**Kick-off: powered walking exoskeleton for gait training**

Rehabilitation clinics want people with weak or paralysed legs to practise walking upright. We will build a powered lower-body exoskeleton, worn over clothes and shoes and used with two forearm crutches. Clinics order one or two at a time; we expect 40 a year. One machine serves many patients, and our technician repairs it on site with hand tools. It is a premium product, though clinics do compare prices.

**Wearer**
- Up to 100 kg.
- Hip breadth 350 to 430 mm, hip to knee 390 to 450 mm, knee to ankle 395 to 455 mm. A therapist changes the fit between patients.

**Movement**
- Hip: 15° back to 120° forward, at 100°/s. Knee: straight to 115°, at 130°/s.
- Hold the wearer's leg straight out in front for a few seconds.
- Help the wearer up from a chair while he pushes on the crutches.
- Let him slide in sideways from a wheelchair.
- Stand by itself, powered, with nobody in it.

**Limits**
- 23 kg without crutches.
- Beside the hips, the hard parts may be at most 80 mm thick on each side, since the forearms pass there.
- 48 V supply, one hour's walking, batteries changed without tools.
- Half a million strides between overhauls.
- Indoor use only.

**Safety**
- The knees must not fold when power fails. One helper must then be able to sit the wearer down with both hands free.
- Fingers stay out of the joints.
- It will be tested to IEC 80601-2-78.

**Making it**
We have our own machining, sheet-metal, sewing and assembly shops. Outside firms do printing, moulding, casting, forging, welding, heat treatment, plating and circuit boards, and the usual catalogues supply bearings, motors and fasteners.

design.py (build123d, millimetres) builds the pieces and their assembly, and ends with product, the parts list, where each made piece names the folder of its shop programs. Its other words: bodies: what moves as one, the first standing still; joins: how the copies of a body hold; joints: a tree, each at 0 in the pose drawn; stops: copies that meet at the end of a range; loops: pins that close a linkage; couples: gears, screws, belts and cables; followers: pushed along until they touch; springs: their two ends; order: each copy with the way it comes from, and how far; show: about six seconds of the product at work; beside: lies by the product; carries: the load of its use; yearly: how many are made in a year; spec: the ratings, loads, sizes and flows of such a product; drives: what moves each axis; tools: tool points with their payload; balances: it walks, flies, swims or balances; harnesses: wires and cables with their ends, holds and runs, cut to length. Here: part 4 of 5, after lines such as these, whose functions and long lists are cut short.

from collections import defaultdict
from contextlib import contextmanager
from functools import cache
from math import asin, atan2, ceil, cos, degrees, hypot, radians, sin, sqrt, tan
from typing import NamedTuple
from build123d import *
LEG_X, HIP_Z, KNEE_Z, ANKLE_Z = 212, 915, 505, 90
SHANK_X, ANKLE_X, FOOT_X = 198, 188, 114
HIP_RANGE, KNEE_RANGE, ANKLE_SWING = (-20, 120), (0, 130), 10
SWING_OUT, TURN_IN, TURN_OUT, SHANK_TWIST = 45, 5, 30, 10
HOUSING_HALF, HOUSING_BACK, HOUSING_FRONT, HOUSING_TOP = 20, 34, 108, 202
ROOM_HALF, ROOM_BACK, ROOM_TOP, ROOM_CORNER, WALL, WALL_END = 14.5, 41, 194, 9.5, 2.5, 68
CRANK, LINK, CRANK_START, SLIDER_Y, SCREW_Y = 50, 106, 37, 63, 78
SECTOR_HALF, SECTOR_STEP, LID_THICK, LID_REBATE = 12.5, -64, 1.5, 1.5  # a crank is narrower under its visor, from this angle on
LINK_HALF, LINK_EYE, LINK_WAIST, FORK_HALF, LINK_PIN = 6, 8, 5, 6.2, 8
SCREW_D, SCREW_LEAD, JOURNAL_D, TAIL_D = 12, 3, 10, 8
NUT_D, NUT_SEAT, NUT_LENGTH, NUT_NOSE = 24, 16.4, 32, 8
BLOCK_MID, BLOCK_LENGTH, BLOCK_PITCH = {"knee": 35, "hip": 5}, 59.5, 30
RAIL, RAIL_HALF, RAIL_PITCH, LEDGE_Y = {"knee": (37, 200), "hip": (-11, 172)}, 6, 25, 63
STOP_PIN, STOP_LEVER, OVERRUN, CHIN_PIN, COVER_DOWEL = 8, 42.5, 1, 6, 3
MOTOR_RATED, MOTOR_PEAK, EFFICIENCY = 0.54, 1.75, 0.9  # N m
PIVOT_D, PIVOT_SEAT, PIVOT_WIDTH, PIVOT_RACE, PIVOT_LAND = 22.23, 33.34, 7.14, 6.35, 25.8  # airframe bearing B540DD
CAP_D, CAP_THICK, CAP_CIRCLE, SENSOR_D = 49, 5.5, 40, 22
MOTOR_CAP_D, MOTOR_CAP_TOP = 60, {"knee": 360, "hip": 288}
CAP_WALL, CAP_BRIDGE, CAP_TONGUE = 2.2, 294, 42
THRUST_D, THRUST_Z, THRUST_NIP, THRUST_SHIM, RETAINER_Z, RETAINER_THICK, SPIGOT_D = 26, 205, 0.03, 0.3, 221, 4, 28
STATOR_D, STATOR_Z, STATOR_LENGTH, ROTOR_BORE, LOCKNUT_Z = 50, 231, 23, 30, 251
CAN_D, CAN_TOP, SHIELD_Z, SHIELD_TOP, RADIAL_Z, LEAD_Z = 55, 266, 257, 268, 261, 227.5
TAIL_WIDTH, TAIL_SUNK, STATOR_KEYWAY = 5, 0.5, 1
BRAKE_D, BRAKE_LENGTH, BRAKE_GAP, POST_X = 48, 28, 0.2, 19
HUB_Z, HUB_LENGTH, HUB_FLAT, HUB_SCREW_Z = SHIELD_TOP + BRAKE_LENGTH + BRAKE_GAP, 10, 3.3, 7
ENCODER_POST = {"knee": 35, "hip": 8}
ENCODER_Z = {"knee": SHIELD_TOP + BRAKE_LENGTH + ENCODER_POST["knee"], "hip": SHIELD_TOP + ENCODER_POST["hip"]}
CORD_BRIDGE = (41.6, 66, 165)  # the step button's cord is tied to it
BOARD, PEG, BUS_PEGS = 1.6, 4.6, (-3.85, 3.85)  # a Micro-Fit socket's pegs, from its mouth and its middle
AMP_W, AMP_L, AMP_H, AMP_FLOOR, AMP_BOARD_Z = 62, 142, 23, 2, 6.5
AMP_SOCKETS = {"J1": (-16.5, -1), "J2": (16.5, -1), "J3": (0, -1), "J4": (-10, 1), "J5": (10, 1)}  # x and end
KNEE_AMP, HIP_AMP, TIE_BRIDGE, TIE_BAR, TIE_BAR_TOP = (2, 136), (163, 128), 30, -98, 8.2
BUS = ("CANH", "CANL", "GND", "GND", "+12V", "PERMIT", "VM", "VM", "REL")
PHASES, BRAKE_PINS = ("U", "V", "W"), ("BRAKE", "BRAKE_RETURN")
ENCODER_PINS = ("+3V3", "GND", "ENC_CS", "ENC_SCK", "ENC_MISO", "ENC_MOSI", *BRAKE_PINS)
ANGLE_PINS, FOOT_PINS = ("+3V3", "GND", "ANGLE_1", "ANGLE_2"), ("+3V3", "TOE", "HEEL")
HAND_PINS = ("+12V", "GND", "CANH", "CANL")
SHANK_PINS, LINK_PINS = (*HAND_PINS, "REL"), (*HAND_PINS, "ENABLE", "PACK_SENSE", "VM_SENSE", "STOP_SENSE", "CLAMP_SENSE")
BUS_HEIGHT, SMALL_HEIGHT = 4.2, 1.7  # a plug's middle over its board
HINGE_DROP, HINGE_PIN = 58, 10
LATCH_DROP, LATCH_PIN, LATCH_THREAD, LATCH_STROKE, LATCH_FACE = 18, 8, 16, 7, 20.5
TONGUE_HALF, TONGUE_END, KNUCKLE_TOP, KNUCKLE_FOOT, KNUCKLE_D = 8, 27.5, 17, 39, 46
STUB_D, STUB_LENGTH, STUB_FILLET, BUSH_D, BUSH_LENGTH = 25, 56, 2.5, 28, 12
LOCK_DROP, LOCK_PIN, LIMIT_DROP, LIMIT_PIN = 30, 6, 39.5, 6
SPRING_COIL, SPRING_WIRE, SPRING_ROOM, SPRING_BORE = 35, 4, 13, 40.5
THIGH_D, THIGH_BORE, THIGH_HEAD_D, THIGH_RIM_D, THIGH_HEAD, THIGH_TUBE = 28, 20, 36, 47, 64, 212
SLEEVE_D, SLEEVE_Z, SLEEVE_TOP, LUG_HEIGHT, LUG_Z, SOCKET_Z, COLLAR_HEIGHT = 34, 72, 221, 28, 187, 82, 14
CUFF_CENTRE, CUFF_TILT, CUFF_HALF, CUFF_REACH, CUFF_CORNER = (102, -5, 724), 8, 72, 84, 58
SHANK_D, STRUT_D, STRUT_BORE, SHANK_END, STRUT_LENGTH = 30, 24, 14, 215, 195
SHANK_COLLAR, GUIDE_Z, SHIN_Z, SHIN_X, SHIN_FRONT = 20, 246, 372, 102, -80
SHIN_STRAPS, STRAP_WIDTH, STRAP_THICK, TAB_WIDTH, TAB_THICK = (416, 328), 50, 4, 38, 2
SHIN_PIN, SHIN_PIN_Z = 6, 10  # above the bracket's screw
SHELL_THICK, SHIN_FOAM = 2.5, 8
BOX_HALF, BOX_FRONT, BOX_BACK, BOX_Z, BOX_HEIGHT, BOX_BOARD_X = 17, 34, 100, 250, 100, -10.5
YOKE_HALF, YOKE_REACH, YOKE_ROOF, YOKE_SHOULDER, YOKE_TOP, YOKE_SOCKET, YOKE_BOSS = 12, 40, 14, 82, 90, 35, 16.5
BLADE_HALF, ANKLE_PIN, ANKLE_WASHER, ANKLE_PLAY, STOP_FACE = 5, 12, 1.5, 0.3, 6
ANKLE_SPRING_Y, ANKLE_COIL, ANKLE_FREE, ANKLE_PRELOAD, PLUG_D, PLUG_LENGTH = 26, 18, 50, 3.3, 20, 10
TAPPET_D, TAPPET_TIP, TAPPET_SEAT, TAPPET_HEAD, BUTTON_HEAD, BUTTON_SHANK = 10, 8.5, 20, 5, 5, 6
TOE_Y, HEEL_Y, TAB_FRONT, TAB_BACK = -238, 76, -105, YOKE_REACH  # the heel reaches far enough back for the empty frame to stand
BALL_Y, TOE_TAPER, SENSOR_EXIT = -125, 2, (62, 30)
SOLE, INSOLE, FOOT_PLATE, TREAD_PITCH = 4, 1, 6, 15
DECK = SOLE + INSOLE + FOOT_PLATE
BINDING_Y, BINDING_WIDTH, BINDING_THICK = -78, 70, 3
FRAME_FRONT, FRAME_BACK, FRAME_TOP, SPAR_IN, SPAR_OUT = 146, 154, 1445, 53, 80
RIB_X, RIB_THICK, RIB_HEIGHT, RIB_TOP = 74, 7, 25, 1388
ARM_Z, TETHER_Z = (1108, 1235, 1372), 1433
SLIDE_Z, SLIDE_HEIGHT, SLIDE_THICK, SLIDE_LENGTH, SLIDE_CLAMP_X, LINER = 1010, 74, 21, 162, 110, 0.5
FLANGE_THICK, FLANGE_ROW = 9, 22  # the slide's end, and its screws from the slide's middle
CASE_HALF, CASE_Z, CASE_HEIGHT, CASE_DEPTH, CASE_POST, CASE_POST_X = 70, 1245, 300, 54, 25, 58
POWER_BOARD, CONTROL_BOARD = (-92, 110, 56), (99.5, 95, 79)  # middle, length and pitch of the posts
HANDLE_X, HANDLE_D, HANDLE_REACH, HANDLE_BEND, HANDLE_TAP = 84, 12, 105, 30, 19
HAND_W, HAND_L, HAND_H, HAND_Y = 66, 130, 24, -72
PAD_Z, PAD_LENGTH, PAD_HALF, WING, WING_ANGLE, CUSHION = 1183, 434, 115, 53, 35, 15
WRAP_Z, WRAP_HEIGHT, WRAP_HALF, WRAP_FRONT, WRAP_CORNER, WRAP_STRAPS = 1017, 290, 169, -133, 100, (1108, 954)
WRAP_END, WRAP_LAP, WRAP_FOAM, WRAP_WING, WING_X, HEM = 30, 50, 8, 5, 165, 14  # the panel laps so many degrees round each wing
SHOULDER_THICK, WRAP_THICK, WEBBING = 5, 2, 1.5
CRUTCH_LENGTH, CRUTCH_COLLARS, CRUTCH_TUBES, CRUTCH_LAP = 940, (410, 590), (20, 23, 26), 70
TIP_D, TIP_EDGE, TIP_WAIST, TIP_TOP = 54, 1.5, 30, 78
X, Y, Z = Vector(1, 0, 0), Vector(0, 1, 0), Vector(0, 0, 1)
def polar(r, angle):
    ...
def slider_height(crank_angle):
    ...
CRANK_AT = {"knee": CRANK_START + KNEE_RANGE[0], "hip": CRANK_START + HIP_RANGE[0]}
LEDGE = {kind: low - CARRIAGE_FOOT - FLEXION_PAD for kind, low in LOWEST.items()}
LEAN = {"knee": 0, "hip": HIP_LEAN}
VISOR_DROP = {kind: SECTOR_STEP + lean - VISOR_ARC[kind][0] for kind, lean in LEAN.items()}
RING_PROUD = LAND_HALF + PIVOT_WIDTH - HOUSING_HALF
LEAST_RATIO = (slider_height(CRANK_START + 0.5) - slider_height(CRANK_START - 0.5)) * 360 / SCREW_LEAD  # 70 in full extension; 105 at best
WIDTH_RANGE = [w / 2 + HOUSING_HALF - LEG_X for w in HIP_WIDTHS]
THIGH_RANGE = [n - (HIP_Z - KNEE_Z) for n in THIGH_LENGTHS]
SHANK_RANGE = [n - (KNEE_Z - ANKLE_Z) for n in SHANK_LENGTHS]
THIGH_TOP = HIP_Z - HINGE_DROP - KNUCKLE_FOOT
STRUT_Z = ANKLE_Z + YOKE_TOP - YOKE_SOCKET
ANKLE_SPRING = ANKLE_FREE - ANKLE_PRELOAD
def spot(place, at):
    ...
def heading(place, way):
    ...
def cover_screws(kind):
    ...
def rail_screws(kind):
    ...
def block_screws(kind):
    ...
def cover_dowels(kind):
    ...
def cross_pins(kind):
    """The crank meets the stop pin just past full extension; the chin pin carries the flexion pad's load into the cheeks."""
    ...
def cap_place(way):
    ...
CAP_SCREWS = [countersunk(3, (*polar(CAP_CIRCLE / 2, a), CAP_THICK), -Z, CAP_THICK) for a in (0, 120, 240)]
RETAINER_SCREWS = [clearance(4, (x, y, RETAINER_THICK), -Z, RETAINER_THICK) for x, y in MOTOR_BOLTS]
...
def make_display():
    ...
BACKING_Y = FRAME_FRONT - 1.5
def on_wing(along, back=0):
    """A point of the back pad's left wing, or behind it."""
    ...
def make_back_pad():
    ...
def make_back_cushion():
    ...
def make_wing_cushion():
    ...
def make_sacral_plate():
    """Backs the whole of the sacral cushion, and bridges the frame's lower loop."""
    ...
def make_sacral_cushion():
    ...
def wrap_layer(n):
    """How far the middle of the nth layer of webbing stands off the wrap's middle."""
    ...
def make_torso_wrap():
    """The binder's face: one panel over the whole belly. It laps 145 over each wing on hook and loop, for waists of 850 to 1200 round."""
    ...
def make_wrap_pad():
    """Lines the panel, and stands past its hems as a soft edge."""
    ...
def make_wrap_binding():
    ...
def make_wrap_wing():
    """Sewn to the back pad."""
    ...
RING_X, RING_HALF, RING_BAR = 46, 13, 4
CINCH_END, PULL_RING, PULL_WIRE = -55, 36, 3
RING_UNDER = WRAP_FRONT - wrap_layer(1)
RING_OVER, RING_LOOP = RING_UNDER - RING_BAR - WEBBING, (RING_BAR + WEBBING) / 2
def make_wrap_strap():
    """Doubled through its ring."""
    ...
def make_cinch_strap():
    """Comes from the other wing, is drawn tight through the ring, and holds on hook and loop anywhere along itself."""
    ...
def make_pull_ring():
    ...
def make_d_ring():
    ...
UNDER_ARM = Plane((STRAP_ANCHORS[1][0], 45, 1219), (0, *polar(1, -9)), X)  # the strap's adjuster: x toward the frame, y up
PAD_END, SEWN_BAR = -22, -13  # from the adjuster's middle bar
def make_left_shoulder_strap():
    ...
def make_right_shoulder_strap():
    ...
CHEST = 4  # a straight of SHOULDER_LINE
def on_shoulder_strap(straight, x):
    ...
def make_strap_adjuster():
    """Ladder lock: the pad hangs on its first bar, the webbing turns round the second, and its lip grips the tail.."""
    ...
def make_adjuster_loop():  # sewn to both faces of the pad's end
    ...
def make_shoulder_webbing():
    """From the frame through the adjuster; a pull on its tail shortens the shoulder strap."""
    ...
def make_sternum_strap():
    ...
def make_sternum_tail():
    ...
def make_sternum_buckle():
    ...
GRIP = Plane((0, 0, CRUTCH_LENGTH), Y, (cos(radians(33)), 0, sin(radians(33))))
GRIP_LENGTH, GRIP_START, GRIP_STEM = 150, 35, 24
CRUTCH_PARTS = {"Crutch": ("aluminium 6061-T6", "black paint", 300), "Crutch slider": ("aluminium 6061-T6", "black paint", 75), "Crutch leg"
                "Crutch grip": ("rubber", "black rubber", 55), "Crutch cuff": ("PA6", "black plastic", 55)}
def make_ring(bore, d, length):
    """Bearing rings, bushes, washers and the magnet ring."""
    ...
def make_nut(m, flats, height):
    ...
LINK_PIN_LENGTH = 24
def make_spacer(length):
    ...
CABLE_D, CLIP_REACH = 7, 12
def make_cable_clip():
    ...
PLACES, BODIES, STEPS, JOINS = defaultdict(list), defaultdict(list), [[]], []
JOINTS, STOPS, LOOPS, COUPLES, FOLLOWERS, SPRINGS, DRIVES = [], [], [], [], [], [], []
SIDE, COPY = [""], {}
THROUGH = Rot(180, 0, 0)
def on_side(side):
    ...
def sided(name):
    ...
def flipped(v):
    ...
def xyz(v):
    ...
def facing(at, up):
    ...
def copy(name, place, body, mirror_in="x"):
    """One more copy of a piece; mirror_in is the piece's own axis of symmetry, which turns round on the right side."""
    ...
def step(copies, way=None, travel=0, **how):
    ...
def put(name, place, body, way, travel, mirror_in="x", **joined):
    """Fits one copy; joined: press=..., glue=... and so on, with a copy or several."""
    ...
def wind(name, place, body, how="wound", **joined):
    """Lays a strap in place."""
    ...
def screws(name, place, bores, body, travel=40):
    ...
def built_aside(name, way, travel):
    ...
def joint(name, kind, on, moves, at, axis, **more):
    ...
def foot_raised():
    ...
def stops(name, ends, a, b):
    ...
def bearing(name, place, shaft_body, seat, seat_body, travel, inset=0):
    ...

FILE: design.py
def fit_drive(kind, frame, housing_copy, fixed, moving):
    """Everything in and on a drive's housing."""
    name, way = kind.title(), lambda v: heading(frame, v)
    turning, sliding, linking, guarding = (f"{kind} {n}" for n in ("screw", "carriage", "link", "visor"))
    height, pin = slider_height(CRANK_AT[kind]), polar(CRANK, CRANK_AT[kind])
    axis, slider = frame * Pos(0, SCREW_Y, 0), frame * Pos(0, 0, height)
    on_x = lambda x, y, z: frame * facing((x, y, z), X)
    put("Finger guard", frame * guard_place(kind), fixed, way(Y), 125, glue=housing_copy)
    extension_pad = put("Extension pad", axis * Pos(0, 0, ROOM_TOP), fixed, way(Y), 60, glue=housing_copy)
    stop_pin = put("Stop pin", on_x(-HOUSING_HALF, *cross_pins(kind)[STOP_PIN]), fixed, way(X), 45, press=housing_copy)
    for at in cover_dowels(kind):
        put("Cover dowel", frame * facing(flipped(at) - Y * 6, Y), fixed, way(Y), 15, press=housing_copy)

    with built_aside(f"{kind} cartridge", way(Y), 150):
        rider = put(f"{name} carriage", slider, sliding, Z, 0)
        rail, _ = step([copy(f"{name} rail", frame * Pos(0, HOUSING_FRONT, 0), fixed), copy(f"{name} guide block", slider * Pos(0, HOUSING_FRONT, 0), sliding)], way(Y), 20)
        screws("Button screw M3x8", slider, block_screws(kind), sliding)
        lid = put(f"{name} cover", frame, fixed, way(Y if kind == "knee" else -Z), 60)
        screws({"knee": "Countersunk screw M4x12", "hip": "Countersunk screw M4x14"}[kind], frame, rail_screws(kind), fixed)
        flexion_pad = put("Flexion pad", frame * Pos(0, LEDGE_Y, LEDGE[kind]), fixed, way(-Y), 30, glue=lid)
        screw, nut = step([copy(f"{name} ball screw", axis, turning), copy(f"{name} ball nut", axis * Pos(0, 0, height + NUT_SEAT), sliding)], way(Z), 170)
        with built_aside(f"{kind} link", way(-Y), 40):
            link = put("Link", frame * Plane((0, *pin), X, (0, SLIDER_Y - pin[0], height - pin[1])).location, linking, Z, 0)
            for eye in (pin, (SLIDER_Y, height)):
                put("Link bush", on_x(-LINK_HALF, *eye), linking, way(X), 20, press=link)
        put("Link pin", on_x(-LINK_PIN_LENGTH / 2, SLIDER_Y, height), sliding, way(X), 35, press=rider)
        with built_aside(f"{kind} crank", -Z if kind == "knee" else -Vector(0, *polar(1, FORK_NORMAL - 12)), 80):
            crank = put("Left knee crank" if kind == "knee" else "Hip crank", frame * Rot(LEAN[kind], 0, 0), moving, Z, 0)
            if kind == "knee":
                put("Crank lid", frame * Pos(SECTOR_HALF - LID_THICK / 2, 0, 0), moving, way(X), 10, glue=crank)
            hood = put(f"{name} visor", frame * Rot(VISOR_DROP[kind], 0, 0), guarding, way(Y), 70)  # its sides spring over the lands
        put("Link pin", on_x(-LINK_PIN_LENGTH / 2, *pin), moving, way(X), 35, press=crank)
    screws({"knee": "Cap screw M3x10", "hip": "Cap screw M3x12"}[kind], frame, cover_screws(kind), fixed)
    put("Chin pin", on_x(-HOUSING_HALF, *cross_pins(kind)[CHIN_PIN]), fixed, way(X), 45, press=housing_copy)

    out = 1 if way(X).X > 0 else -1
    outside, inside = frame * cap_place(out), frame * cap_place(-out)
    for face in (outside, inside):
        bearing("Pivot bearing", face * Pos(0, 0, RING_PROUD - PIVOT_WIDTH), moving, None, fixed, 15, (PIVOT_WIDTH - PIVOT_RACE) / 2)
    shaft = put("Joint shaft", outside * Pos(0, 0, RING_PROUD), moving, X, 55)  # slides through the inner rings and the crank, which its screw clamps together
    put("Sensor magnet", outside * Pos(0, 0, RING_PROUD - 0.5), moving, X, 10, glue=shaft)
    put("Shaft washer", inside * Pos(0, 0, RING_PROUD), moving, -X, 10)
    step([copy("Countersunk screw M6x16", inside * Pos(0, 0, RING_PROUD + 3.17), moving)], -X, 25)
    put("Pivot cap", inside, fixed, -X, 15, "y")
    screws("Countersunk screw M3x10", inside, CAP_SCREWS, fixed, 15)
    cap = put("Sensor cap", outside, fixed, X, 15, "y")
    screws("Countersunk screw M3x10", outside, CAP_SCREWS, fixed, 15)
    COPY[sided(f"{kind} sensor")] = put("Angle sensor", outside * Pos(0, 0, CAP_THICK + 1.5), fixed, X, 10, glue=cap)

    motor, up = MOTOR[kind], way(Z)
    at = lambda z: axis * Pos(0, 0, z)
    put("Motor housing", motor, fixed, up, 140)
    put("Bearing shim", at(THRUST_Z - THRUST_SHIM), fixed, up, 130)
    bearing("Screw bearing", at(THRUST_Z), turning, None, fixed, 130)  # locknut and retainer clamp its rings
    put("Bearing retainer", at(RETAINER_Z), fixed, up, 115)
    screws("Cap screw M4x30", at(RETAINER_Z), RETAINER_SCREWS, fixed, 80)  # tightened with the nut run up, which centres the motor on the guide
    key = copy("Key", axis * Pos(flipped(X).X * (KEY_TOP - 0.2), 0, KEY_Z), turning)
    step([key], path=[xyz(way(X) * 4 * flipped(X).X), xyz(up * 100)])
    JOINS.append([key, screw, "press"])
    with built_aside(f"{kind} rotor", up, 115):
        hub = put("Rotor hub", axis, turning, Z, 0)
        rotor = put("Motor rotor", at(STATOR_Z + 3), turning, up, 25, glue=hub)
    put("Locknut", at(LOCKNUT_Z), turning, up, 85)
    stator = COPY[sided(f"{kind} stator")] = put("Motor stator", motor * Pos(0, 0, STATOR_Z), fixed, up, 110)  # slides in on heat paste, and out again to free the screws under it
    put("Set screw M4x10", motor * facing((0, STATOR_KEYWAY - STATOR_D / 2 - 10, STATOR_SCREW.at.Z), -Y), fixed, heading(motor, -Y), 14)
    shield = put("End shield", axis, fixed, up, 80)
    for bore in SHIELD_SCREWS:
        screws("Countersunk screw M3x8", motor, [bore], fixed, 12)
    bearing("Tail bearing", at(SHIELD_TOP - TAIL_SUNK - TAIL_WIDTH), turning, shield, fixed, 70)  # comes off with the shield
    if kind == "knee":
        step([copy("Brake magnet", at(SHIELD_TOP), fixed), copy("Brake hub", at(HUB_Z), turning)], up, 65)
        put("Set screw M3x4", at(HUB_Z) * facing(flipped((HUB_FLAT + 4, 0, HUB_SCREW_Z)), flipped(X)), turning, way(flipped(X)), 10)
        screws("Cap screw M3x30", at(SHIELD_TOP), [b._replace(at=flipped(b.at)) for b in BRAKE_SCREWS], fixed)
    put("Sensor magnet", at(ENCODER_Z[kind] - 5), turning, up, 10, glue=screw)
    posts, board = [flipped((*p, 0)) for p in POSTS], ENCODER_Z[kind]
    step([copy(f"Spacer {ENCODER_POST[kind]}", at(board - ENCODER_POST[kind]) * Pos(p), fixed) for p in posts], up, 20)
    COPY[sided(f"{kind} encoder")] = put("Encoder board", motor * Pos(0, 0, board + BOARD) * THROUGH, fixed, up, 15)
    step([copy("Button screw M3x6", at(board + BOARD) * Pos(p), fixed) for p in posts], up, 15)
    put(f"{name} motor cap", motor, fixed, up, 125)
    for bore in MOTOR_CAP_SCREWS:
        screws("Button screw M3x10", motor, [bore], fixed, 15)

    extended, flexed = {"knee": KNEE_RANGE, "hip": HIP_RANGE}[kind]
    joint(kind, "hinge", fixed, moving, frame.position, way(-X), range=[extended, flexed])
    stops(kind, [extended], nut, extension_pad)
    stops(kind, [extended], crank, stop_pin)
    stops(kind, [flexed], rider, flexion_pad)
    joint(guarding, "hinge", fixed, guarding, frame.position, way(-X), range=[extended, VISOR_DROP[kind]])
    stops(guarding, [VISOR_DROP[kind]], hood, lid)
    FOLLOWERS.append({"joint": sided(guarding), "between": [hood, crank], "toward": 1})
    joint(sliding, "slide", fixed, sliding, spot(slider, (0, HOUSING_FRONT - 4, BLOCK_MID[kind])), up)
    joint(linking, "hinge", sliding, linking, spot(slider, (0, SLIDER_Y, 0)), X)
    joint(turning, "hinge", fixed, turning, at(THRUST_Z + 8).position, up * flipped(X).X)
    LOOPS.append({"between": [sided(linking), sided(moving)], "at": xyz(spot(frame, (0, *pin))), "axis": [1, 0, 0]})
    COUPLES.append({"follows": sided(turning), "drive": sided(sliding), "ratio": -360 / SCREW_LEAD, "between": [screw, nut], "unit": True})
    DRIVES.append({"joint": sided(kind), "by": [stator, rotor], "rated": int(MOTOR_RATED * LEAST_RATIO * EFFICIENCY), "peak": int(MOTOR_PEAK * LEAST_RATIO * EFFICIENCY), "speed": {"knee": 150, "hip": 120}[kind], "brake": kind == "knee"})


MOTOR = {"knee": KNEE * Pos(0, SCREW_Y, 0), "hip": HIP * Pos(0, SCREW_Y, 0) * Rot(0, 0, 180)}
AMPLIFIER = {"knee": KNEE * Plane((-HOUSING_HALF, *KNEE_AMP), -Y, -X).location, "hip": HIP * HIP_AMP_PLACE}


def fit_amplifier(kind, body, bores):
    frame = AMPLIFIER[kind]
    put("Amplifier base", frame, body, X, 30)
    screws("Button screw M4x8", frame, bores, body, 15)
    COPY[sided(f"{kind} board")] = put("Amplifier board", frame * Pos(0, 0, AMP_BOARD_Z), body, X, 30)
    COPY[sided(f"{kind} box")] = put("Amplifier cover", frame, body, X, 30)
    screws("Cap screw M3x10", frame, AMP_SCREWS, body, 25)


def fit_plunger(name, place, body, unit="Plunger", stroke=5):
    step([copy(f"{unit} body", place, body, "y"), copy(f"{unit} pin", place, name, "y")], heading(place, Z), 25)
    joint(name, "slide", body, name, place.position, heading(place, Z), range=[0, stroke])
    return {sided(name): stroke}


def fit_hip():
    with built_aside("hip", X, 170):
        fit_drive("hip", HIP, put("Hip housing", HIP, "hip drive", Z, 0), "hip drive", "hip crank")
        with built_aside("hip slide", heading(HIP, Y), 30):
            slide = put("Hip slide", SLIDE, "hip drive", Z, 0, "z")
            put("Slide liner", SLIDE, "hip drive", -X, SLIDE_LENGTH, "z", glue=slide)
            for z in SLIDE_DOWELS:
                put("Slide dowel", SLIDE * facing((-8, FLANGE_ROW, z), X), "hip drive", X, 15, press=slide)
            put("Left hip bracket", HIP, "hip drive", X, 20)
            screws("Countersunk screw M6x20", SLIDE, SLIDE_SCREWS, "hip drive")
        screws("Cap screw M5x16", HIP, BRACKET_SCREWS, "hip drive", 25)
        put("Left hip fairing", HIP, "hip drive", X, 60)
        screws("Button screw M3x8", HIP, FAIRING_SCREWS, "hip drive", 30)
        fit_amplifier("hip", "hip drive", AMP_ON_BRACKET)
        COPY[sided("hip clip")] = put("Cable clip", HIP_CLIP_PLACE, "hip drive", X, 15, "y")
        step([copy("Button screw M4x6", HIP_CLIP_PLACE * Pos(0, 0, 2), "hip drive")], X, 15)
    seats = [GUIDE * facing((SLIDE_CLAMP_X, GUIDE_DEPTH, z), Y) for z in CLAMP_ROWS]
    step([copy("Washer M8", seat, "hip drive") for seat in seats], Y, 10)
    clamp = step([copy("Cap screw M8x25", seat * Pos(0, 0, 1.6), "hip drive") for seat in seats], Y, 30)
    released = fit_plunger("width plunger", GUIDE * Pos(WIDTH_PLUNGER.at), "torso")
    # The plunger holds the width; the two M8 screws take out the play, metal on metal
    joint("hip width", "slide", "torso", "hip drive", spot(SLIDE, (-60, 0, 0)), X, range=WIDTH_RANGE, after=released, holds_by=[COPY[sided("Plunger pin")], slide])
    stops("hip width", WIDTH_RANGE, clamp[0], COPY["Pelvis guide"])


HIP_CLIP_PLACE = HIP * Plane((HOUSING_HALF, *HIP_CLIP), (0, *polar(1, 115)), X).location
TRUNK_CLIP_PLACE = GUIDE * Plane((TRUNK_CLIP[0], GUIDE_DEPTH, TRUNK_CLIP[1]), X, Y).location
ANKLE, FOOT, SHANK_BOX = Pos(ANKLE_X, 0, ANKLE_Z), Pos(FOOT_X, 0, 0), Pos(SHANK_X, 0, BOX_Z)


def fit_foot():
    plate = put("Left foot plate", FOOT, "foot", Z, 0)
    for x, y in BINDING_HOLES:
        put("Plate nut", FOOT * Pos(x, y, PLATE_UNDER), "foot", -Z, 10, glue=plate)
    with built_aside("foot bracket", Z, 20):
        bracket = put("Left foot bracket", ANKLE, "foot", Z, 0)
        put("Ankle bush", ANKLE * facing((-BLADE_HALF, 0, 0), X), "foot", X, 15, press=bracket)
        buttons = []
        for way in (-1, 1):
            put("Ankle washer", ANKLE * facing(X * way * BLADE_HALF, X * way), "foot", X * way, 10, glue=bracket)
            buttons.append(put("Rest button", ANKLE * Pos(0, way * ANKLE_SPRING_Y, TAPPET_TIP - BUTTON_HEAD), "foot", Z, 15, press=bracket))
    screws("Countersunk screw M5x14", FOOT, TAB_ROWS[0] + TAB_ROWS[1], "foot", 20)
    with built_aside("heel", Z, 20):
        heel = put("Heel stop", FOOT * Pos(-16 if SIDE[-1] == "right" else 0, 0, 0), "foot", Z, 0)
        for screw in HEEL_SCREWS:
            put("Insert", FOOT * facing(screw.at + Z * FOOT_PLATE, -Z), "foot", -Z, 10, press=heel)
    screws("Countersunk screw M3x10", FOOT, HEEL_SCREWS, "foot", 20)
    binding = FOOT * Plane.XZ.offset(-BINDING_Y).location
    buckle, eye = binding * leaf_plane(INNER_FLAP, BUCKLE_AT).location, binding * leaf_plane(OUTER_FLAP, LADDER_AT).location
    from_inside = lambda place: step([copy("Button screw M4x6", place * facing(-Z * BINDING_THICK, -Z), "foot")], heading(place, -Z), 10)
    for name, column in (("Inner flap", BINDING_HOLES[:2]), ("Outer flap", BINDING_HOLES[2:])):
        put(name, binding, "foot", Z, 130, "z")
        step([copy("Button screw M4x8", FOOT * Pos(x, y, DECK + BINDING_THICK), "foot") for x, y in column], Z, 15)
    put("Ratchet buckle", buckle, "foot", heading(buckle, Z), 20, "y")
    from_inside(buckle)
    wind("Instep strap", binding, "foot", "threaded")
    from_inside(eye)
    sensor = put("Left foot sensor", FOOT * Pos(0, 0, SOLE + INSOLE / 2), "foot", -Z, 15, "z", glue=plate)
    bed = put("Sensor bed", FOOT * Pos(0, 0, SOLE + INSOLE / 2), "foot", -Z, 10, "z", glue=plate)
    put("Sole", FOOT * Pos(0, 0, SOLE / 2), "foot", -Z, 10, "z", glue=[bed, sensor])
    return bracket, buttons


def fit_ankle():
    bracket, buttons = fit_foot()
    with built_aside("strut", Z, 40):
        yoke = put("Ankle yoke", ANKLE, "lower shank", Z, 0, "y")
        put("Shank strut", Pos(SHANK_X, 0, STRUT_Z), "lower shank", Z, 40, "y", glue=yoke)
        screws("Button screw M5x35", ANKLE, YOKE_SCREW, "lower shank")
    put("Ankle pin", ANKLE * facing((-YOKE_HALF, 0, 0), X), "lower shank", X, 30, press=yoke)
    # Each tappet rests on the yoke, so the preloads don't cancel: the ankle stands firm up to 22 N m, and gives 53 N m at its stops
    for end, way, button in zip(("front", "rear"), (-1, 1), buttons):
        axis, body, foot = ANKLE * Pos(0, way * ANKLE_SPRING_Y, 0), f"{end} tappet", TAPPET_SEAT + TAPPET_HEAD
        tappet = put("Tappet", axis, body, Z, 90)
        spring = put("Ankle spring", axis * Pos(0, 0, foot), "lower shank", Z, 70)
        put("Spring plug", axis * Pos(0, 0, foot + ANKLE_SPRING), "lower shank", Z, 25)  # sets the preload
        joint(body, "slide", "lower shank", body, spot(axis, (0, 0, YOKE_ROOF + 3)), Z, range=[0, ceil(ANKLE_SPRING_Y * sin(radians(ANKLE_SWING)))])
        FOLLOWERS.append({"joint": sided(body), "between": [tappet, button], "toward": -1})
        SPRINGS.append({"copy": spring, "from": [sided(body), xyz(spot(axis, Z * foot))], "to": [sided("lower shank"), xyz(spot(axis, Z * (foot + ANKLE_SPRING)))]})
    joint("ankle", "hinge", "lower shank", "foot", ANKLE.position, -X, range=[-ANKLE_SWING, ANKLE_SWING], after=foot_raised(), holds_by=[tappet, button])
    stops("ankle", (-ANKLE_SWING, ANKLE_SWING), bracket, yoke)


def fit_shank():
    axis, shin = Pos(SHANK_X, 0, 0), Pos(SHIN_X, 0, SHIN_Z)
    tube = put("Shank tube", axis, "shank", -Z, 50, "y", glue=COPY[sided(f"{SIDE[-1].title()} knee crank")])
    with built_aside("shin pad", -Z, 260):
        shell = put("Shin shell", shin, "shank", Z, 0)
        for screw in SHELL_SCREWS:
            put("Standoff", shin * facing((0, SHIN_FRONT + SHELL_THICK, screw.at.Z), -Y), "shank", Y, 10, press=shell)
        put("Shin liner", shin, "shank", Y, 80, glue=shell)
        put("Shin mount", shin, "shank", -Y, 15)
        step([copy("Mount washer", shin * facing(screw.at, -Y), "shank") for screw in SHELL_SCREWS], -Y, 10)
        screws("Button screw M4x8", shin * Pos(0, -MOUNT_WASHER, 0), SHELL_SCREWS, "shank", 15)
        bracket = put("Shin bracket", Pos(SHANK_X, 0, SHIN_Z), "shank", (X - Y * 0.2).normalized(), 120, "z")
        screws("Countersunk screw M4x14", Pos(SHANK_X, 0, SHIN_Z), BAR_SCREWS, "shank", 20)
    JOINS.append([bracket, tube, "glue"])  # retaining compound takes out the play
    put("Shin pin", axis * facing((-18, 0, SHIN_Z + SHIN_PIN_Z), X), "shank", X, 40, press=[bracket, tube])  # takes the pad's 60 N m about the tube, with 2 kN on each side
    screws("Button screw M5x20", Pos(SHANK_X, 0, SHIN_Z), SHIN_SCREW, "shank", 25)
    for z, end in zip(SHIN_STRAPS, ("Shin ear", "Shin tab")):
        strap = wind("Shin strap", Pos(SHIN_X, 0, z), "shank", glue=shell)  # hook and loop
        put(end, Pos(SHIN_X, 0, z), "shank", -Y, 30, "z", sew=strap)
    ring = axis * Plane((0, 0, PLUNGER_Z), -Y, -Z).location  # plunger outside, lever in front
    put("Shank collar", ring, "shank", -Z, 30, "z", clamp=tube)
    put("Clamp lever", ring * Plane(collar_screw(SHANK_D)[0].at - X * 3, -Z, X).location, "shank", -Y, 30, "y")
    with built_aside("foot", -Z, 150):
        fit_ankle()
    guide = step([copy("Button screw M4x6", axis * facing((-SHANK_D / 2, 0, GUIDE_Z), -X), "shank")], -X, 15)[0]
    released = fit_plunger("shank plunger", ring * Plane((0, -SHANK_NOSE, 0), Z, -Y).location, "shank", "Ring plunger")
    strut = COPY[sided("Shank strut")]
    # the plunger holds the length, and the collar's friction the twist
    joint("shank setting", "turn-slide", "shank", "lower shank", (SHANK_X, 0, GUIDE_Z), -Z, range={"slide": SHANK_RANGE, "turn": [-SHANK_TWIST, SHANK_TWIST]}, after=released | foot_raised(), holds_by=[COPY[sided("Ring plunger pin")], strut])
    stops("shank setting.slide", SHANK_RANGE, guide, strut)

    lid_side = flipped(X)
    box = put("Shank box", SHANK_BOX, "shank", -lid_side, 20, clamp=tube)
    put("Shank board", SHANK_BOX * Plane(flipped((BOX_BOARD_X, BOX_MIDDLE, 0)), Y, lid_side).location, "shank", lid_side, 30, "y")
    put("Shank box lid", SHANK_BOX, "shank", lid_side, 30, clamp=tube)
    for name, bores in (("Tapping screw 2.9x9.5", BOX_SCREWS), ("Tapping screw 2.9x13", SADDLE_SCREWS)):
        screws(name, SHANK_BOX, [b._replace(at=flipped(b.at), along=flipped(b.along)) for b in bores], "shank")


def fit_leg():
    hinge, head = Pos(LEG_X, 0, HIP_Z - HINGE_DROP), Pos(LEG_X, 0, THIGH_TOP)
    put("Hinge bush", hinge * facing((0, -TONGUE_HALF, 0), Y), "hip crank", -Y, 25, press=COPY[sided("Hip crank")])
    with built_aside("leg", -Z, 60):
        shell = put("Knee housing", KNEE, "thigh", Z, 0)
        lugs = []
        for name, bores in (("Thigh socket", SOCKET_SCREWS), ("Thigh lug", LUG_SCREWS)):
            lugs.append(put(name, KNEE, "thigh", Y, 20))
            screws("Countersunk screw M5x16", KNEE, bores, "thigh", 90)
        sleeve = put("Thigh sleeve", KNEE, "thigh", Z, 140, glue=lugs)
        fit_drive("knee", KNEE, shell, "thigh", "shank")
        ring = Pos(LEG_X, 0, KNEE_Z + SLEEVE_TOP - COLLAR_HEIGHT / 2)
        put("Thigh collar", ring, "thigh", Z, 20, "z", clamp=sleeve)
        put("Clamp lever", ring * Plane(collar_screw(SLEEVE_D)[0].at - X * 3, (0, *polar(1, 40)), X).location, "thigh", X, 30, "y")
        with built_aside("thigh tube", Z, 130):
            tube = put("Left thigh tube", head, "thigh tube", Z, 0)
            for z in (-STUB_LENGTH - 0.5, -SPRING_ROOM - BUSH_LENGTH):
                put("Stub bush", head * Pos(0, 0, z), "thigh tube", Z, 70, press=tube)
            spring = put("Centring spring", head, "thigh tube", Z, 20)
            put("Thrust washer", head * Pos(0, 0, -1), "thigh tube", Z, 15)
            fork = put("Left knuckle", hinge, "knuckle", Z, 70)
            across = Vector(*polar(1, -LIMIT_MIDDLE))
            limit = put("Limit pin", head * facing(across * -THIGH_HEAD_D / 2 - Z * LIMIT_DROP, across), "thigh tube", across, 40, press=tube)
        guide = screws("Countersunk screw M4x10", KNEE, [b._replace(at=flipped(b.at), along=flipped(b.along)) for b in GUIDE_SCREW], "thigh", 15)[0]
        released = fit_plunger("thigh plunger", KNEE * facing((0, -LUG_BACK, LUG_Z), -Y), "thigh")
        index = COPY[sided("Plunger pin")]
        fit_amplifier("knee", "thigh", AMP_ON_LUGS[:2])
        put("Left cuff bracket", KNEE, "thigh", -X, 20)
        screws("Countersunk screw M4x14", KNEE, CUFF_BRACKET_SCREWS, "thigh", 20)
        cuff = put("Thigh band", CUFF, "thigh", -X, 30, "z")
        screws("Countersunk screw M4x14", CUFF, BAND_SCREWS, "thigh", 15)
        strap = put("Thigh strap", CUFF, "thigh", heading(CUFF, (-X - Y).normalized()), 120, "z", glue=cuff)  # hook and loop keeps it from sliding
        wind("Strap keeper", CUFF * Plane((0, CUFF_REACH, 0), -Z, X).location, "thigh", sew=strap)
        put("Thigh tab", CUFF, "thigh", -Y, 100, "z", sew=strap)  # sewn to one end of the strap, hook and loop on the other
        fit_shank()
    put("Hinge pin", hinge * facing((0, -20, 0), Y), "knuckle", Y, 41, press=fork)
    unlatched = fit_plunger("hinge latch", hinge * Plane((0, LATCH_FACE, -LATCH_DROP), X, Y).location, "knuckle", "Hinge latch", LATCH_STROKE)
    joint("swing-out", "hinge", "hip crank", "knuckle", hinge.position, -Y, range=[0, SWING_OUT], after=unlatched | foot_raised(), holds_by=[COPY[sided("Hinge latch pin")], COPY[sided("Hip crank")]])
    stops("swing-out", (0, SWING_OUT), fork, COPY[sided("Hip crank")])
    # The lock pin keeps the leg in the walking plane; it comes out only for a wearer who can steer his own thigh
    lock, pulled = put("Lock pin", head * facing((THIGH_HEAD_D / 2, 0, -LOCK_DROP), X), "lock pin", X, 46), THIGH_HEAD_D + 8
    joint("lock pin", "slide", "thigh tube", "lock pin", spot(head, (0, 0, -LOCK_DROP)), X, range=[0, pulled], comes_out=True)
    joint("thigh rotation", "hinge", "knuckle", "thigh tube", spot(head, (0, 0, -LIMIT_DROP)), Z, range=[-TURN_IN, TURN_OUT], after={sided("lock pin"): pulled}, holds_by=[lock, fork])
    stops("thigh rotation", (-TURN_IN, TURN_OUT), limit, fork)
    SPRINGS.append({"copy": spring, "from": [sided("knuckle"), xyz(spot(head, flipped((SPRING_COIL / 2, 0, 7))))], "to": [sided("thigh tube"), xyz(spot(head, (0, THIGH_RIM_D / 2 - 0.5, 2.4 - SPRING_ROOM)))]})
    joint("thigh length", "slide", "thigh tube", "thigh", (LEG_X, 0, KNEE_Z + LUG_Z), -Z, range=THIGH_RANGE, after=released | foot_raised(), holds_by=[index, tube])
    stops("thigh length", THIGH_RANGE, guide, tube)


HANDHELD = CASE * Pos(0, HAND_Y, CASE_DEPTH + 0.5)


def fit_backpack():
    put("Case floor", CASE, "torso", Y, 20)
    put("Brake resistor", RESISTOR, "torso", Y, 20)
    screws("Cap screw M3x10", RESISTOR, RESISTOR_SCREWS, "torso", 20)
    step([copy(f"Spacer {CASE_POST}", CASE * Pos(*p, 1), "torso") for p in CASE_POSTS], Y, 15)
    for name, board in (("Power board", POWER_BOARD), ("Controller board", CONTROL_BOARD)):
        put(name, CASE * Pos(0, board[0], 1 + CASE_POST), "torso", Y, 20)
    step([copy("Button screw M3x6", CASE * Pos(*p, CASE_DECK), "torso") for p in CASE_POSTS], Y, 15)
    with built_aside("case cover", Y, 70):
        lid = put("Case cover", CASE, "torso", Z, 0)
        put("Stop button", CASE * Pos(*STOP_AT, CASE_DEPTH), "torso", Y, 35)
        put("Panel nut", CASE * Pos(*STOP_AT, CASE_DEPTH - 6.2), "torso", -Y, 30)
        put("Power switch", CASE * Pos(*ROCKER_AT, CASE_DEPTH), "torso", Y, 25, snap=lid)
    screws("Cap screw M4x12", CASE, CASE_SCREWS, "torso", 20)
    with built_aside("handheld", Z, 48):
        put("Handheld back", HANDHELD, "torso", Z, 0)
        with built_aside("display", Y, 15):
            board = put("Handheld board", HANDHELD * Pos(0, 0, HAND_BOARD_Z), "torso", Z, 0)
            put("Display", HANDHELD * Pos(0, DISPLAY_Y, HAND_SPLIT), "torso", Y, 10, solder=board)
            for at in HAND_KEYS:
                put("Key switch", HANDHELD * Pos(*at, HAND_SPLIT), "torso", Y, 10, solder=board)
        put("Handheld front", HANDHELD, "torso", Y, 25)
        screws("Tapping screw 2.9x13", HANDHELD, HAND_SCREWS, "torso", 20)
    JOINS.append([COPY["Handheld back"], lid, "rests"])


def fit_dock():
    put("Battery rail", BATTERY, "torso", Y, 15)
    screws("Countersunk screw M4x12", BATTERY, RAIL_SCREWS, "torso", 20)
    dock = put("Battery dock", BATTERY, "torso", Y, 20)
    screws("Cap screw M4x12", BATTERY, DOCK_SCREWS, "torso", 20)
    put("Dock contact", BATTERY * Pos(0, CELLS_Y, 0), "torso", Z, 35, snap=dock)


def fit_battery():
    with built_aside("battery", Z, 280):
        put("Battery case", BATTERY, "battery", Z, 0)
        put("Cell pack", BATTERY * Pos(0, CELLS_Y, 0), "battery", Z, 290)
        put("Battery lid", BATTERY, "battery", Z, 20)
        for row in LID_SCREWS:
            screws("Tapping screw 2.9x9.5", BATTERY, row, "battery", 15)
    _, bolt = step([copy("Latch body", BATTERY * LATCH, "battery", "z"), copy("Left latch bolt", BATTERY * LATCH, "battery latch", "z")], Y, 70)
    screws("Tapping screw 2.9x9.5", BATTERY * LATCH, LATCH_SCREWS, "battery", 15)
    joint("battery", "slide", "torso", "battery", spot(BATTERY, (0, 4, 180)), Z, range=[0, 265], comes_out=True, after={sided("battery latch"): 7}, holds_by=[bolt, COPY["Torso frame"]])
    joint("battery latch", "slide", "battery", "battery latch", spot(BATTERY * LATCH, (5, 10, 0)), Y, range=[0, 7])


def screw_cloth(anchors, thick, length):
    """Screws cloth to the front of the frame, under wide washers."""
    seats = [facing((x, FRAME_FRONT - thick, z), -Y) for x, z in anchors]
    step([copy("Strap washer", seat, "torso") for seat in seats], -Y, 10)
    step([copy(f"Button screw M5x{length}", seat * Pos(0, 0, 1.2), "torso") for seat in seats], -Y, 22)

def fit_soft_goods():
    row = PAD_LENGTH / 3
    backing = put("Back pad", Pos(0, 0, PAD_Z), "torso", -Y, 30)
    screw_cloth([(way * x, z) for x, z in PAD_ANCHORS for way in (1, -1)], 3, 10)
    plate = put("Sacral plate", Pos(), "torso", -Y, 30)
    screws("Countersunk screw M3x10", Pos(), SACRAL_SCREWS, "torso", 20)
    put("Sacral cushion", Pos(0, FRAME_FRONT - SACRAL_THICK, SACRAL_Z), "torso", -Y, 30, glue=plate)  # the cushions hold by hook and loop
    for k in (-1, 0, 1):
        put("Back cushion", Pos(0, BACKING_Y - 1.5, PAD_Z + k * row), "torso", -Y, 50, glue=backing)
    straps = []
    for side in ("left", "right"):
        with on_side(side):
            for k in (-1, 0, 1):
                put("Wing cushion", Pos(*on_wing(WING / 2 + 5.5, -1.5), PAD_Z + k * row) * Rot(0, 0, -WING_ANGLE), "torso", -Y, 40, glue=backing)
            straps.append(put("Left shoulder strap", Pos(), "torso", (X - Y * 0.3).normalized(), 80))
            put("Strap sleeve", facing((STRAP_ANCHORS[0][0], FRAME_FRONT, STRAP_ANCHORS[0][1]), -Y), "torso", -Y, 10)
            screw_cloth(STRAP_ANCHORS[:1], SHOULDER_THICK, 16)
            adjuster = put("Strap adjuster", UNDER_ARM.location, "torso", X, 40, "z")
            wind("Adjuster loop", UNDER_ARM.location * Pos(SEWN_BAR, 0, 0) * Rot(0, 0, 180), "torso", "threaded", sew=[straps[-1], adjuster])
            wind("Shoulder webbing", UNDER_ARM.location, "torso", "threaded")
            screw_cloth(STRAP_ANCHORS[1:], WEBBING, 10)
    chest = on_shoulder_strap(CHEST, 0)
    webbing = [put("Sternum strap", chest.location * Pos(way * 97, 0, 0), "torso", chest.z_dir, 20, sew=strap) for way, strap in zip((1, -1), straps)]
    put("Sternum buckle", chest.offset(2).location, "torso", chest.z_dir, 20, sew=webbing)
    put("Sternum tail", chest.location * Pos(-50, -20, 2), "torso", chest.z_dir, 20, sew=webbing[1])
    waist, wings = Pos(0, 0, WRAP_Z), {}
    for side in ("left", "right"):
        with on_side(side) as way:
            wings[way] = wind("Wrap wing", waist, "torso", sew=backing)
    lining = wind("Wrap pad", waist, "torso", glue=list(wings.values()))  # hook and loop
    panel = wind("Torso wrap", waist, "torso", glue=lining)  # laminated
    for way in (1, -1):
        wind("Wrap binding", waist * Pos(0, 0, way * (WRAP_HEIGHT - HEM) / 2), "torso", sew=panel)
    for side, z in zip(("left", "right"), WRAP_STRAPS):  # the two straps pull opposite ways
        with on_side(side) as way:
            ring = put("D-ring", Plane((RING_X, RING_UNDER - RING_LOOP, z), -X, Y).location, "torso", -Y, 10, "z")
            wind("Wrap strap", Pos(0, 0, z), "torso", "threaded", sew=[wings[way], ring])
            cinch = wind("Cinch strap", Pos(0, 0, z), "torso", "threaded", sew=wings[-way])
            tail = (CINCH_END + PULL_RING / 2, WRAP_FRONT - wrap_layer(2) - (WEBBING + PULL_WIRE) / 2 + 0.2, z - STRAP_WIDTH / 2 - 8)
            put("Pull ring", facing(tail, -Y), "torso", -Y, 10, sew=cinch)


# The crutches as the wearer holds them: the middle of the sole, the grip's root, and where the grip points
CRUTCHES = {"left": ((652, -842), (399, -381, 795), (23, -53, 138)), "right": ((-814, -176), (-412, -150, 860), (-9, -110, 102))}


def crutch_place(side):
    """It leans, and so stands on the edge of its sole."""
    foot, root, grip = CRUTCHES[side]
    up = (Vector(root) - Vector(*foot, 14)).normalized()
    lift = (TIP_D / 2 - TIP_EDGE) * hypot(up.X, up.Y) + TIP_EDGE * (1 - up.Z)
    return Plane((*foot, lift), Vector(grip) - up * up.dot(Vector(grip)), up).location


def fit_crutch(side):
    place = crutch_place(side)
    with built_aside(f"{side} crutch", Z, 20):
        step([copy(name, place, "torso") for name in CRUTCH_PARTS])
        put("Crutch tip", place, "torso", heading(place, -Z), 60, press=COPY["Crutch leg"])


def fit_hoods():
    """They go on when the cables are laid and tied."""
    hoods = lambda kind, body: [(name, AMPLIFIER[kind], body, HOOD_SCREWS[end]) for name, end in (("Plug hood", -1), ("Lead hood", 1))]
    for side in ("left", "right"):
        with on_side(side):
            for name, place, body, bores in hoods("hip", "hip drive") + hoods("knee", "thigh"):
                put(name, place, body, X, 30)
                screws("Tapping screw 2.9x9.5", place, [b._replace(at=flipped(b.at)) for b in bores], body, 15)
            for end in (1, -1):
                place = SHANK_BOX * Plane((0, BOX_SOCKET_Y, end * BOX_HEIGHT / 2), flipped(X), Z * end).location
                put("Shank hood", place, "shank", Z * end, 22, "y")
                screws("Tapping screw 2.9x9.5", place, BOX_HOOD_SCREW, "shank", 15)
            put("Left dock cover", BATTERY, "torso", Y, 45)
            screws("Tapping screw 2.9x9.5", BATTERY, DOCK_COVER_SCREWS, "torso", 15)
    for place in SOCKET_HOODS:
        put("Socket hood", CASE * place, "torso", Y, 40)
        screws("Tapping screw 2.9x9.5", CASE * place, SOCKET_HOOD_SCREW, "torso", 15)


def fit_all():
    put("Torso frame", Pos(), "torso", Z, 0)
    put("Tether eye", Plane((0, FRAME_BACK, TETHER_Z), Z, Y).location, "torso", Y, 25)
    put("Nut M8", facing((0, FRAME_FRONT, TETHER_Z), -Y), "torso", -Y, 15)
    put("Pelvis guide", GUIDE, "torso", Y, 20)
    screws("Cap screw M5x30", GUIDE, GUIDE_SCREWS, "torso")
    for side in ("left", "right"):
        with on_side(side):
            COPY[sided("trunk clip")] = put("Cable clip", TRUNK_CLIP_PLACE, "torso", Y, 15, "y")
            step([copy("Button screw M4x8", TRUNK_CLIP_PLACE * Pos(0, 0, 2), "torso")], Y, 15)
            put("Frame rib", Pos(RIB_X, 0, 0), "torso", Y, 40)
            screws("Countersunk screw M4x16", Pos(), RIB_SCREWS, "torso", 20)
            screws("Cap screw M4x16", Pos(), RIB_FOOT_SCREW, "torso", 20)
            put("Handle", Plane((HANDLE_X, FRAME_BACK, ARM_Z[1]), Y, X).location, "torso", Y, 20, "z")
            screws("Countersunk screw M6x25", Pos(), HANDLE_SCREWS, "torso", 30)
    fit_backpack()
    fit_soft_goods()
    for side in ("left", "right"):
        with on_side(side):
            fit_hip()
            fit_leg()
            fit_dock()
            fit_battery()
    for side in CRUTCHES:
        fit_crutch(side)
    button = crutch_place("right") * GRIP.offset(GRIP_LENGTH).location
    put("Step button", button, "torso", heading(button, Z), 20, press=COPY["Crutch grip"])
    fit_hoods()


fit_all()


def copies(name, piece):
    return [place * piece for place in PLACES[name]]


# ---------------------------------------------------------------- wiring
# Rails   VBAT    48 V, 20 A, 40 A for seconds: two packs, each through a 15 A fuse and an ideal diode on the power board
#         VM      48 V, 10 A a leg, 20 A for seconds: from VBAT through a 100 V transistor switch with soft start, then a 15 A fuse and two cores a leg.
#                 Above 60 V the brake resistor takes up to 760 W from it, through a slow 5 A fuse, its own thermal fuse and two transistors that the controller watches
#         +12V    1 A: from VBAT through the power switch; feeds the logic of every board, which makes its own 3.3 V
#         PERMIT  12 V, 10 mA: from +12V through the stop button and the watchdog's transistor. Without it the power board cuts VM, and each amplifier
#                 sets its brake at once and loses its gate drivers 0.1 s later, even while its motor generates. The controller reads the button too
#         REL     12 V, 0.5 A for 0.2 s, then 8 V, 0.3 A: from the shank's own lithium cell, for 30 s, from 10 s after a long and a second press of its button
# Each motor hangs on the bridge of the amplifier beside it (motor leads), and its encoder and joint sensor on that amplifier's
# inputs. The knee amplifiers drive the brakes through the encoder lead; at the hips, which have none, its two brake contacts stay empty.
# A relay in each amplifier, closed without current, shorts the windings of its motor. Its coil hangs on the gate drivers' supply,
# so it closes after a loss of PERMIT too, and only once the bridge is off.
# Trunk, leg and shank cables chain the amplifiers and the shank board to the power board; the foot pads go to the shank board,
# the handheld unit and the crutch's step button to the controller.

HARNESSES = []
COLOURS = {"VM": "red", "GND": "black", "+12V": "orange", "+3V3": "pink", "CANH": "yellow", "CANL": "green"}
THIN_D, LEAD_D = 4.4, 3
HIP_LOOP = 395  # the leg cable over the hip: the longest thigh takes 370 of it, at 62 degrees
TO_BAR, SMALL_TO_BAR, TO_TONGUE = -TIE_BAR - AMP_L / 2 - 4.9, -TIE_BAR - AMP_L / 2 + 0.4, BOX_TIE - BOX_HEIGHT / 2 + 0.4  # straight from plug to tie


def socket(board, ref, **more):
    return {"board": board, "ref": ref, **more}


def lead(unit, place, at, out, row=X, by="lead", **more):
    return {"on": unit, "by": by, "at": xyz(spot(place, at)), "out": xyz(heading(place, out)), "row": xyz(heading(place, row)), **more}


def hold(place, at, along, **by):
    return {**by, "at": xyz(spot(place, at)), "along": xyz(heading(place, along))}


def way_points(place, *points):
    return [xyz(spot(place, p)) for p in points]


def harness(name, start, end, run, nets, kind, d=0, amps=0.1, holds={}, cover=None, dressed_from=None, **more):
    """Pin to pin between two ends: a cable if it has a diameter, else single wires. amps: for all nets, or by net."""
    others = iter(("white", "blue", "brown", "grey", "violet", "red", "black"))
    cores = [(net, pin, COLOURS.get(net) or next(others), amps.get(net, 0.05) if isinstance(amps, dict) else amps) for pin, net in enumerate(nets, 1)]
    if d:
        more["cables"] = [{"kind": kind, "d": d, "from": "a", "to": "b", "cores": [[net, str(pin), str(pin), colour, load] for net, pin, colour, load in cores]}]
    else:
        more["wires"] = [[net, f"a.{pin}", f"b.{pin}", f"{kind} {colour}", load] for net, pin, colour, load in cores]
    via = ["a", *run, "b"]
    runs = [{"via": via, "cover": cover} if cover else via]
    if dressed_from:
        runs = [via[: via.index(dressed_from) + 1], {"via": via[via.index(dressed_from) :], "dressed": True}]
    HARNESSES.append({"name": sided(name), "ends": {"a": start, "b": end}, "holds": holds, "runs": runs, "after": COPY["Step button"], **more})


def wire_drive(kind):
    own = lambda name: COPY[sided(f"{kind} {name}")]
    motor, amplifier, knee = MOTOR[kind], AMPLIFIER[kind], kind == "knee"
    harness(f"{kind} motor leads", lead(own("stator"), motor, (0, -21, LEAD_Z), -Y, pitch=1.7), socket(own("board"), "J4"),
            [(80 if knee else 70) + 18 * (SIDE[-1] == "right"), *way_points(motor, (0, -38, LEAD_Z), *[(-10, -50, 233), (-26, -60, 234)] * knee)], PHASES, "AWG20 PTFE", amps=5, cover="braid", after=own("box"))
    cap = COPY[sided(f"{kind.title()} motor cap")]
    on_cap = {"cap": hold(motor, (0, -MOTOR_CAP_D / 2 - 5.4, CAP_BRIDGE), Z, tie=cap) if knee else hold(motor, (0, -CAP_TONGUE, ENCODER_Z[kind] - 4.9), Y, tie=cap)}
    right = SIDE[-1] == "right"
    run = [50, *way_points(motor, (0, -38, 322)), "cap", 115 - 10 * right, *way_points(motor, (-22, -52, 255))] if knee else [19, "cap", 110 + 5 * right, *way_points(motor, (0, -66, 264), (0, -90, 235))]
    harness(f"{kind} encoder lead", socket(own("encoder"), "J1"), socket(own("board"), "J5", keyed="wired pin to pin, so it works either way round"), run,
            ENCODER_PINS if knee else ENCODER_PINS[:-2], "AWG28", amps=dict.fromkeys(BRAKE_PINS, 0.5), holds=on_cap, cover="braid", after=own("box"))
    on_bar = {"bar": hold(amplifier, (0, TIE_BAR, AMP_BOARD_Z + BOARD + SMALL_HEIGHT), Y, tie=own("box"))}
    rim = HOUSING_HALF + CAP_THICK + 3.3
    if knee:
        start, run = lead(own("sensor"), KNEE, (-rim, 0, 13), Z, Y), [KNEE_AMP[1] + TIE_BAR - 12.7]
        harness("brake leads", lead(COPY[sided("Brake magnet")], motor, (0, POST_X, SHIELD_TOP + BRAKE_LENGTH), Z), socket(own("encoder"), "J2"), [32], BRAKE_PINS, "AWG26", amps=0.5, after=own("encoder"))
    else:
        start, run = lead(own("sensor"), HIP, (rim, 13, 0), Y, Z), [74, "side", 105, *way_points(HIP, (16, 140, -2))]
        on_bar["side"] = hold(HIP, (HOUSING_HALF + LEAD_D / 2 + 0.1, 85, 0), Y, by="tape", on=COPY[sided("Hip housing")])
    harness(f"{kind} sensor lead", start, socket(own("board"), "J3"), [*run, "bar", SMALL_TO_BAR], ANGLE_PINS, "4x0.08 cable", LEAD_D, holds=on_bar, after=own("box"))


def wire_leg(n):
    """n: 1 on the left, 2 on the right."""
    own, bus, power = lambda name: COPY[sided(name)], "4x0.75 + 4x0.25 robot cable, one pair twisted", COPY["Power board"]
    front, rear = ("J1", "J2")[:: 3 - 2 * n]
    on_bar = lambda kind, ref: hold(AMPLIFIER[kind], (AMP_SOCKETS[ref][0], TIE_BAR, AMP_BOARD_Z + BOARD + BUS_HEIGHT), Y, tie=own(f"{kind} box"))
    in_clip = lambda name, place: hold(place, (CLIP_REACH, 0, CABLE_D / 2 + 1.3), Y, by=own(name))
    alike = {"keyed": "both bus sockets are wired alike"}
    harness("pack leads", lead(own("Dock contact"), BATTERY, (-8, CELLS_Y, -14), -X, Z, pitch=5), socket(power, f"J{n}"), [41], ("GND", f"PACK{n}"), "AWG16 silicone", amps=10)
    harness("trunk cable", socket(power, f"J{n + 2}", **alike), socket(own("hip board"), front, **alike), [125, "clip", 315, *way_points(Pos(), (55, 185, 890), (125, 175, 850), (195, 145, 865)), "bar", TO_BAR],
            [f"VM{n}>VM" if net == "VM" else net for net in BUS[:-1]], bus, CABLE_D, {f"VM{n}>VM": 5, "GND": 5.1, "+12V": 0.2}, {"clip": in_clip("trunk clip", TRUNK_CLIP_PLACE), "bar": on_bar("hip", "J1")})
    holds = {"hip bar": on_bar("hip", "J2"), "clip": in_clip("hip clip", HIP_CLIP_PLACE), "knee bar": on_bar("knee", "J1"),
             "bridge": hold(AMPLIFIER["knee"], (0, TIE_BRIDGE, AMP_H + 3.6 + CABLE_D / 2), Y, tie=own("knee box"))}
    run = [TO_BAR, "hip bar", 200, *way_points(HIP, (18, 160, -10), (32, 122, 22), (28, 90, 53)), "clip", HIP_LOOP, *way_points(Pos(), (256, -25, 920), (268, -60, 825)), "bridge",
           232, *way_points(Pos(), (262, -15, 632), (262, -62, 577), (260, -73, 545), (255, -64, 524), (251, -46, 516), (247, -27, 524)), "knee bar", TO_BAR]
    harness("leg cable", socket(own("hip board"), rear, **alike), socket(own("knee board"), front, **alike), run, BUS[:-1], bus, CABLE_D, {"VM": 2.5, "GND": 2.6, "+12V": 0.1}, holds)
    for core in [c for h in HARNESSES[-2:] for c in h["cables"][0]["cores"] if c[4] < 1]:
        core[3] += " 0.25 mm2"
    on_box = lambda end: hold(SHANK_BOX, flipped((BOX_BOARD_X + BOARD + SMALL_HEIGHT, BOX_SOCKET_Y, end * BOX_TIE)), Z, tie=own("Shank box"))
    harness("shank cable", socket(own("knee board"), rear, **alike), socket(own("Shank board"), "J1"), [TO_BAR, "bar", 260, *way_points(Pos(), (244, 30, 490), (210, 75, 390)), "tongue", TO_TONGUE],
            SHANK_PINS, "5x0.14 robot cable, one pair twisted", THIN_D, {"REL": 0.5, "GND": 0.5}, {"bar": on_bar("knee", "J2"), "tongue": on_box(1)})
    for core in HARNESSES[-1]["cables"][0]["cores"]:
        core[1] = str(BUS.index(core[0]) + 1)
    holds = {"bracket": hold(ANKLE, (0, TAB_BACK + LEAD_D / 2 + 0.1, FOOT_TIE), Z, tie=own(f"{SIDE[-1].title()} foot bracket")), "tongue": on_box(-1)}
    harness("foot lead", lead(own(f"{SIDE[-1].title()} foot sensor"), FOOT, (*SENSOR_EXIT, DECK - INSOLE / 2), Z), socket(own("Shank board"), "J2"),
            [75, *way_points(ANKLE, (-11, TAB_BACK - 1, -58), (-5, TAB_BACK + 4, -40)), "bracket", 180, *way_points(Pos(), (190, 65, 100), (192, 110, 120), (192, 95, 155)), "tongue", TO_TONGUE], FOOT_PINS, "3x0.08 robot cable", LEAD_D, holds=holds)


def wire_backpack():
    power, controller = COPY["Power board"], COPY["Controller board"]
    harness("board link", socket(power, "J7"), socket(controller, "J1"), [90], LINK_PINS, "AWG26", amps={"+12V": 0.3, "GND": 0.3}, cover="twisted", after=controller)
    harness("resistor leads", lead(COPY["Brake resistor"], RESISTOR, (-24.5, 0, 8), -X, Y, pitch=4), socket(power, "J8"), [60, *way_points(CASE, (-44, -4, 18))], ("CLAMP", "CLAMP_FEED"), "AWG18 silicone", amps=3, after=controller)
    for name, ref, nets, (x, y), half, drop in (("Stop button", "J6", ("+12V", "CLOSED"), STOP_AT, 7.5, 24), ("Power switch", "J5", ("KEY", "VSW"), ROCKER_AT, 2.4, 15)):
        harness(f"{name.lower()} leads", lead(COPY[name], CASE, (x, y + half, CASE_DEPTH - drop), Y, by="solder", pitch=5), socket(power, ref),
                [120, *way_points(CASE, (0.7 * x, 44, 32), (0.4 * x, 20, 30))], nets, "AWG24", amps=0.5, after=controller)
    stowed = {f"{name} bight": hold(CASE, (x, 105, CASE_DEPTH + THIN_D / 2 + 0.1), Y, by="tape", on=COPY["Case cover"]) for name, x in (("first", 50), ("second", 10), ("third", HAND_SOCKET_X))}  # hook-and-loop tape, which a pull frees
    harness("handheld cord", socket(COPY["Handheld board"], "J1"), socket(controller, "J2"),
            [127, *way_points(CASE, (12, 45, 66), (42, 62, 60)), "first bight", 100, *way_points(CASE, (45, 135, 57), (30, 146, 57), (15, 135, 57)), "second bight", 100, *way_points(CASE, (5, 75, 57), (-10, 64, 57), (-25, 75, 57)), "third bight", 175, *way_points(CASE, (-30, 190, 66), (-30, 210, 48))],
            HAND_PINS, "4x0.14 cable, twisted pairs", THIN_D, holds=stowed)
    crutch = crutch_place("right")
    holds = {"crutch": hold(crutch, (13.1 + THIN_D / 2, 0, CRUTCH_LENGTH - 60), Z, tie=COPY["Crutch"]),
             "hip": hold(HIP, (-2 * LEG_X - CORD_BRIDGE[0] - THIN_D / 2 - 0.1, *CORD_BRIDGE[1:]), Z, tie=COPY["right Right hip fairing"]),
             "handle": hold(Pos(), (-HANDLE_X, FRAME_BACK + HANDLE_REACH - (HANDLE_D + THIN_D) / 2 - 0.1, ARM_Z[1] + 50), Z, tie=COPY["right Handle"])}
    harness("step button cord", lead(COPY["Step button"], crutch * GRIP.offset(GRIP_LENGTH).location, (0, -21, 8), -Y), socket(controller, "J3", keyed="the only socket of its size that can be reached from outside the case"),
            [200, *way_points(crutch * GRIP.location, (0, -55, 120), (0, -50, 20)), "crutch", 800, [-450, -185, 690], [-380, -140, 625], [-310, -30, 700], [-275, 65, 900], "hip",
             360, [-250, 170, 1150], [-205, 238, 1190], [-120, 255, 1215], "handle", 255, [-62, 238, 1390], [-42, 212, 1452], [-30, 184, 1425]],
            ("STEP", "GND"), "2x0.25 cable", THIN_D, holds=holds)


def wire_all():
    for n, side in enumerate(("left", "right"), 1):
        with on_side(side):
            wire_drive("hip")
            wire_drive("knee")
            wire_leg(n)
    wire_backpack()


wire_all()

if __name__ == "__main__":
    assembly = Compound(children=[
        *copies("Torso frame", make_torso_frame()),  # Torso frame
        *copies("Tether eye", make_tether_eye()),  # Tether eye
        *copies("Nut M8", make_nut(8, 13, 6.8)),  # Nut M8
        *copies("Frame rib", make_frame_rib()),  # Frame rib
        *copies("Pelvis guide", make_pelvis_guide()),  # Pelvis guide
        *copies("Cable clip", make_cable_clip()),  # Cable clip
        *copies("Battery rail", make_battery_rail()),  # Battery rail
        *copies("Battery dock", make_battery_dock()),  # Battery dock
        *copies("Left dock cover", make_left_dock_cover()),  # Left dock cover
        *copies("Right dock cover", make_right_dock_cover()),  # Right dock cover
        *copies("Dock contact", make_dock_contact()),  # Dock contact
        *copies("Handle", make_handle()),  # Handle
        *copies("Case floor", make_case_floor()),  # Case floor
        *copies("Brake resistor", make_brake_resistor()),  # Brake resistor
        *copies("Spacer 25", make_spacer(25)),  # Spacer 25
        *copies("Power board", make_power_board()),  # Power board
        *copies("Controller board", make_controller_board()),  # Controller board
        *copies("Case cover", make_case_cover()),  # Case cover
        *copies("Socket hood", make_socket_hood()),  # Socket hood
        *copies("Stop button", make_stop_button()),  # Stop button
        *copies("Panel nut", make_nut(16, 19, 4)),  # Panel nut
        *copies("Power switch", make_power_switch()),  # Power switch
        *copies("Handheld back", make_handheld_back()),  # Handheld back
        *copies("Handheld board", make_handheld_board()),  # Handheld board
        *copies("Display", make_display()),  # Display
        *copies("Key switch", make_key_switch()),  # Key switch
        *copies("Handheld front", make_handheld_front()),  # Handheld front
        *copies("Back pad", make_back_pad()),  # Back pad
        *copies("Sacral plate", make_sacral_plate()),  # Sacral plate
        *copies("Sacral cushion", make_sacral_cushion()),  # Sacral cushion
        *copies("Back cushion", make_back_cushion()),  # Back cushion
        *copies("Wing cushion", make_wing_cushion()),  # Wing cushion
        *copies("Left shoulder strap", make_left_shoulder_strap()),  # Left shoulder strap
        *copies("Strap adjuster", make_strap_adjuster()),  # Strap adjuster
        *copies("Adjuster loop", make_adjuster_loop()),  # Adjuster loop
        *copies("Shoulder webbing", make_shoulder_webbing()),  # Shoulder webbing
        *copies("Strap sleeve", make_ring(5.3, 8, SHOULDER_THICK)),  # Strap sleeve
        *copies("Strap washer", make_ring(5.3, 15, 1.2)),  # Strap washer
        *copies("Right shoulder strap", make_right_shoulder_strap()),  # Right shoulder strap
        *copies("Sternum strap", make_sternum_strap()),  # Sternum strap
        *copies("Sternum buckle", make_sternum_buckle()),  # Sternum buckle
        *copies("Sternum tail", make_sternum_tail()),  # Sternum tail
        *copies("Torso wrap", make_torso_wrap()),  # Torso wrap
        *copies("Wrap pad", make_wrap_pad()),  # Wrap pad
        *copies("Wrap wing", make_wrap_wing()),  # Wrap wing
        *copies("Pull ring", make_pull_ring()),  # Pull ring
        *copies("Wrap strap", make_wrap_strap()),  # Wrap strap
        *copies("Wrap binding", make_wrap_binding()),  # Wrap binding
        *copies("Cinch strap", make_cinch_strap()),  # Cinch strap
        *copies("D-ring", make_d_ring()),  # D-ring
        *copies("Hip housing", make_hip_housing()),  # Hip housing
        *copies("Finger guard", make_finger_guard()),  # Finger guard
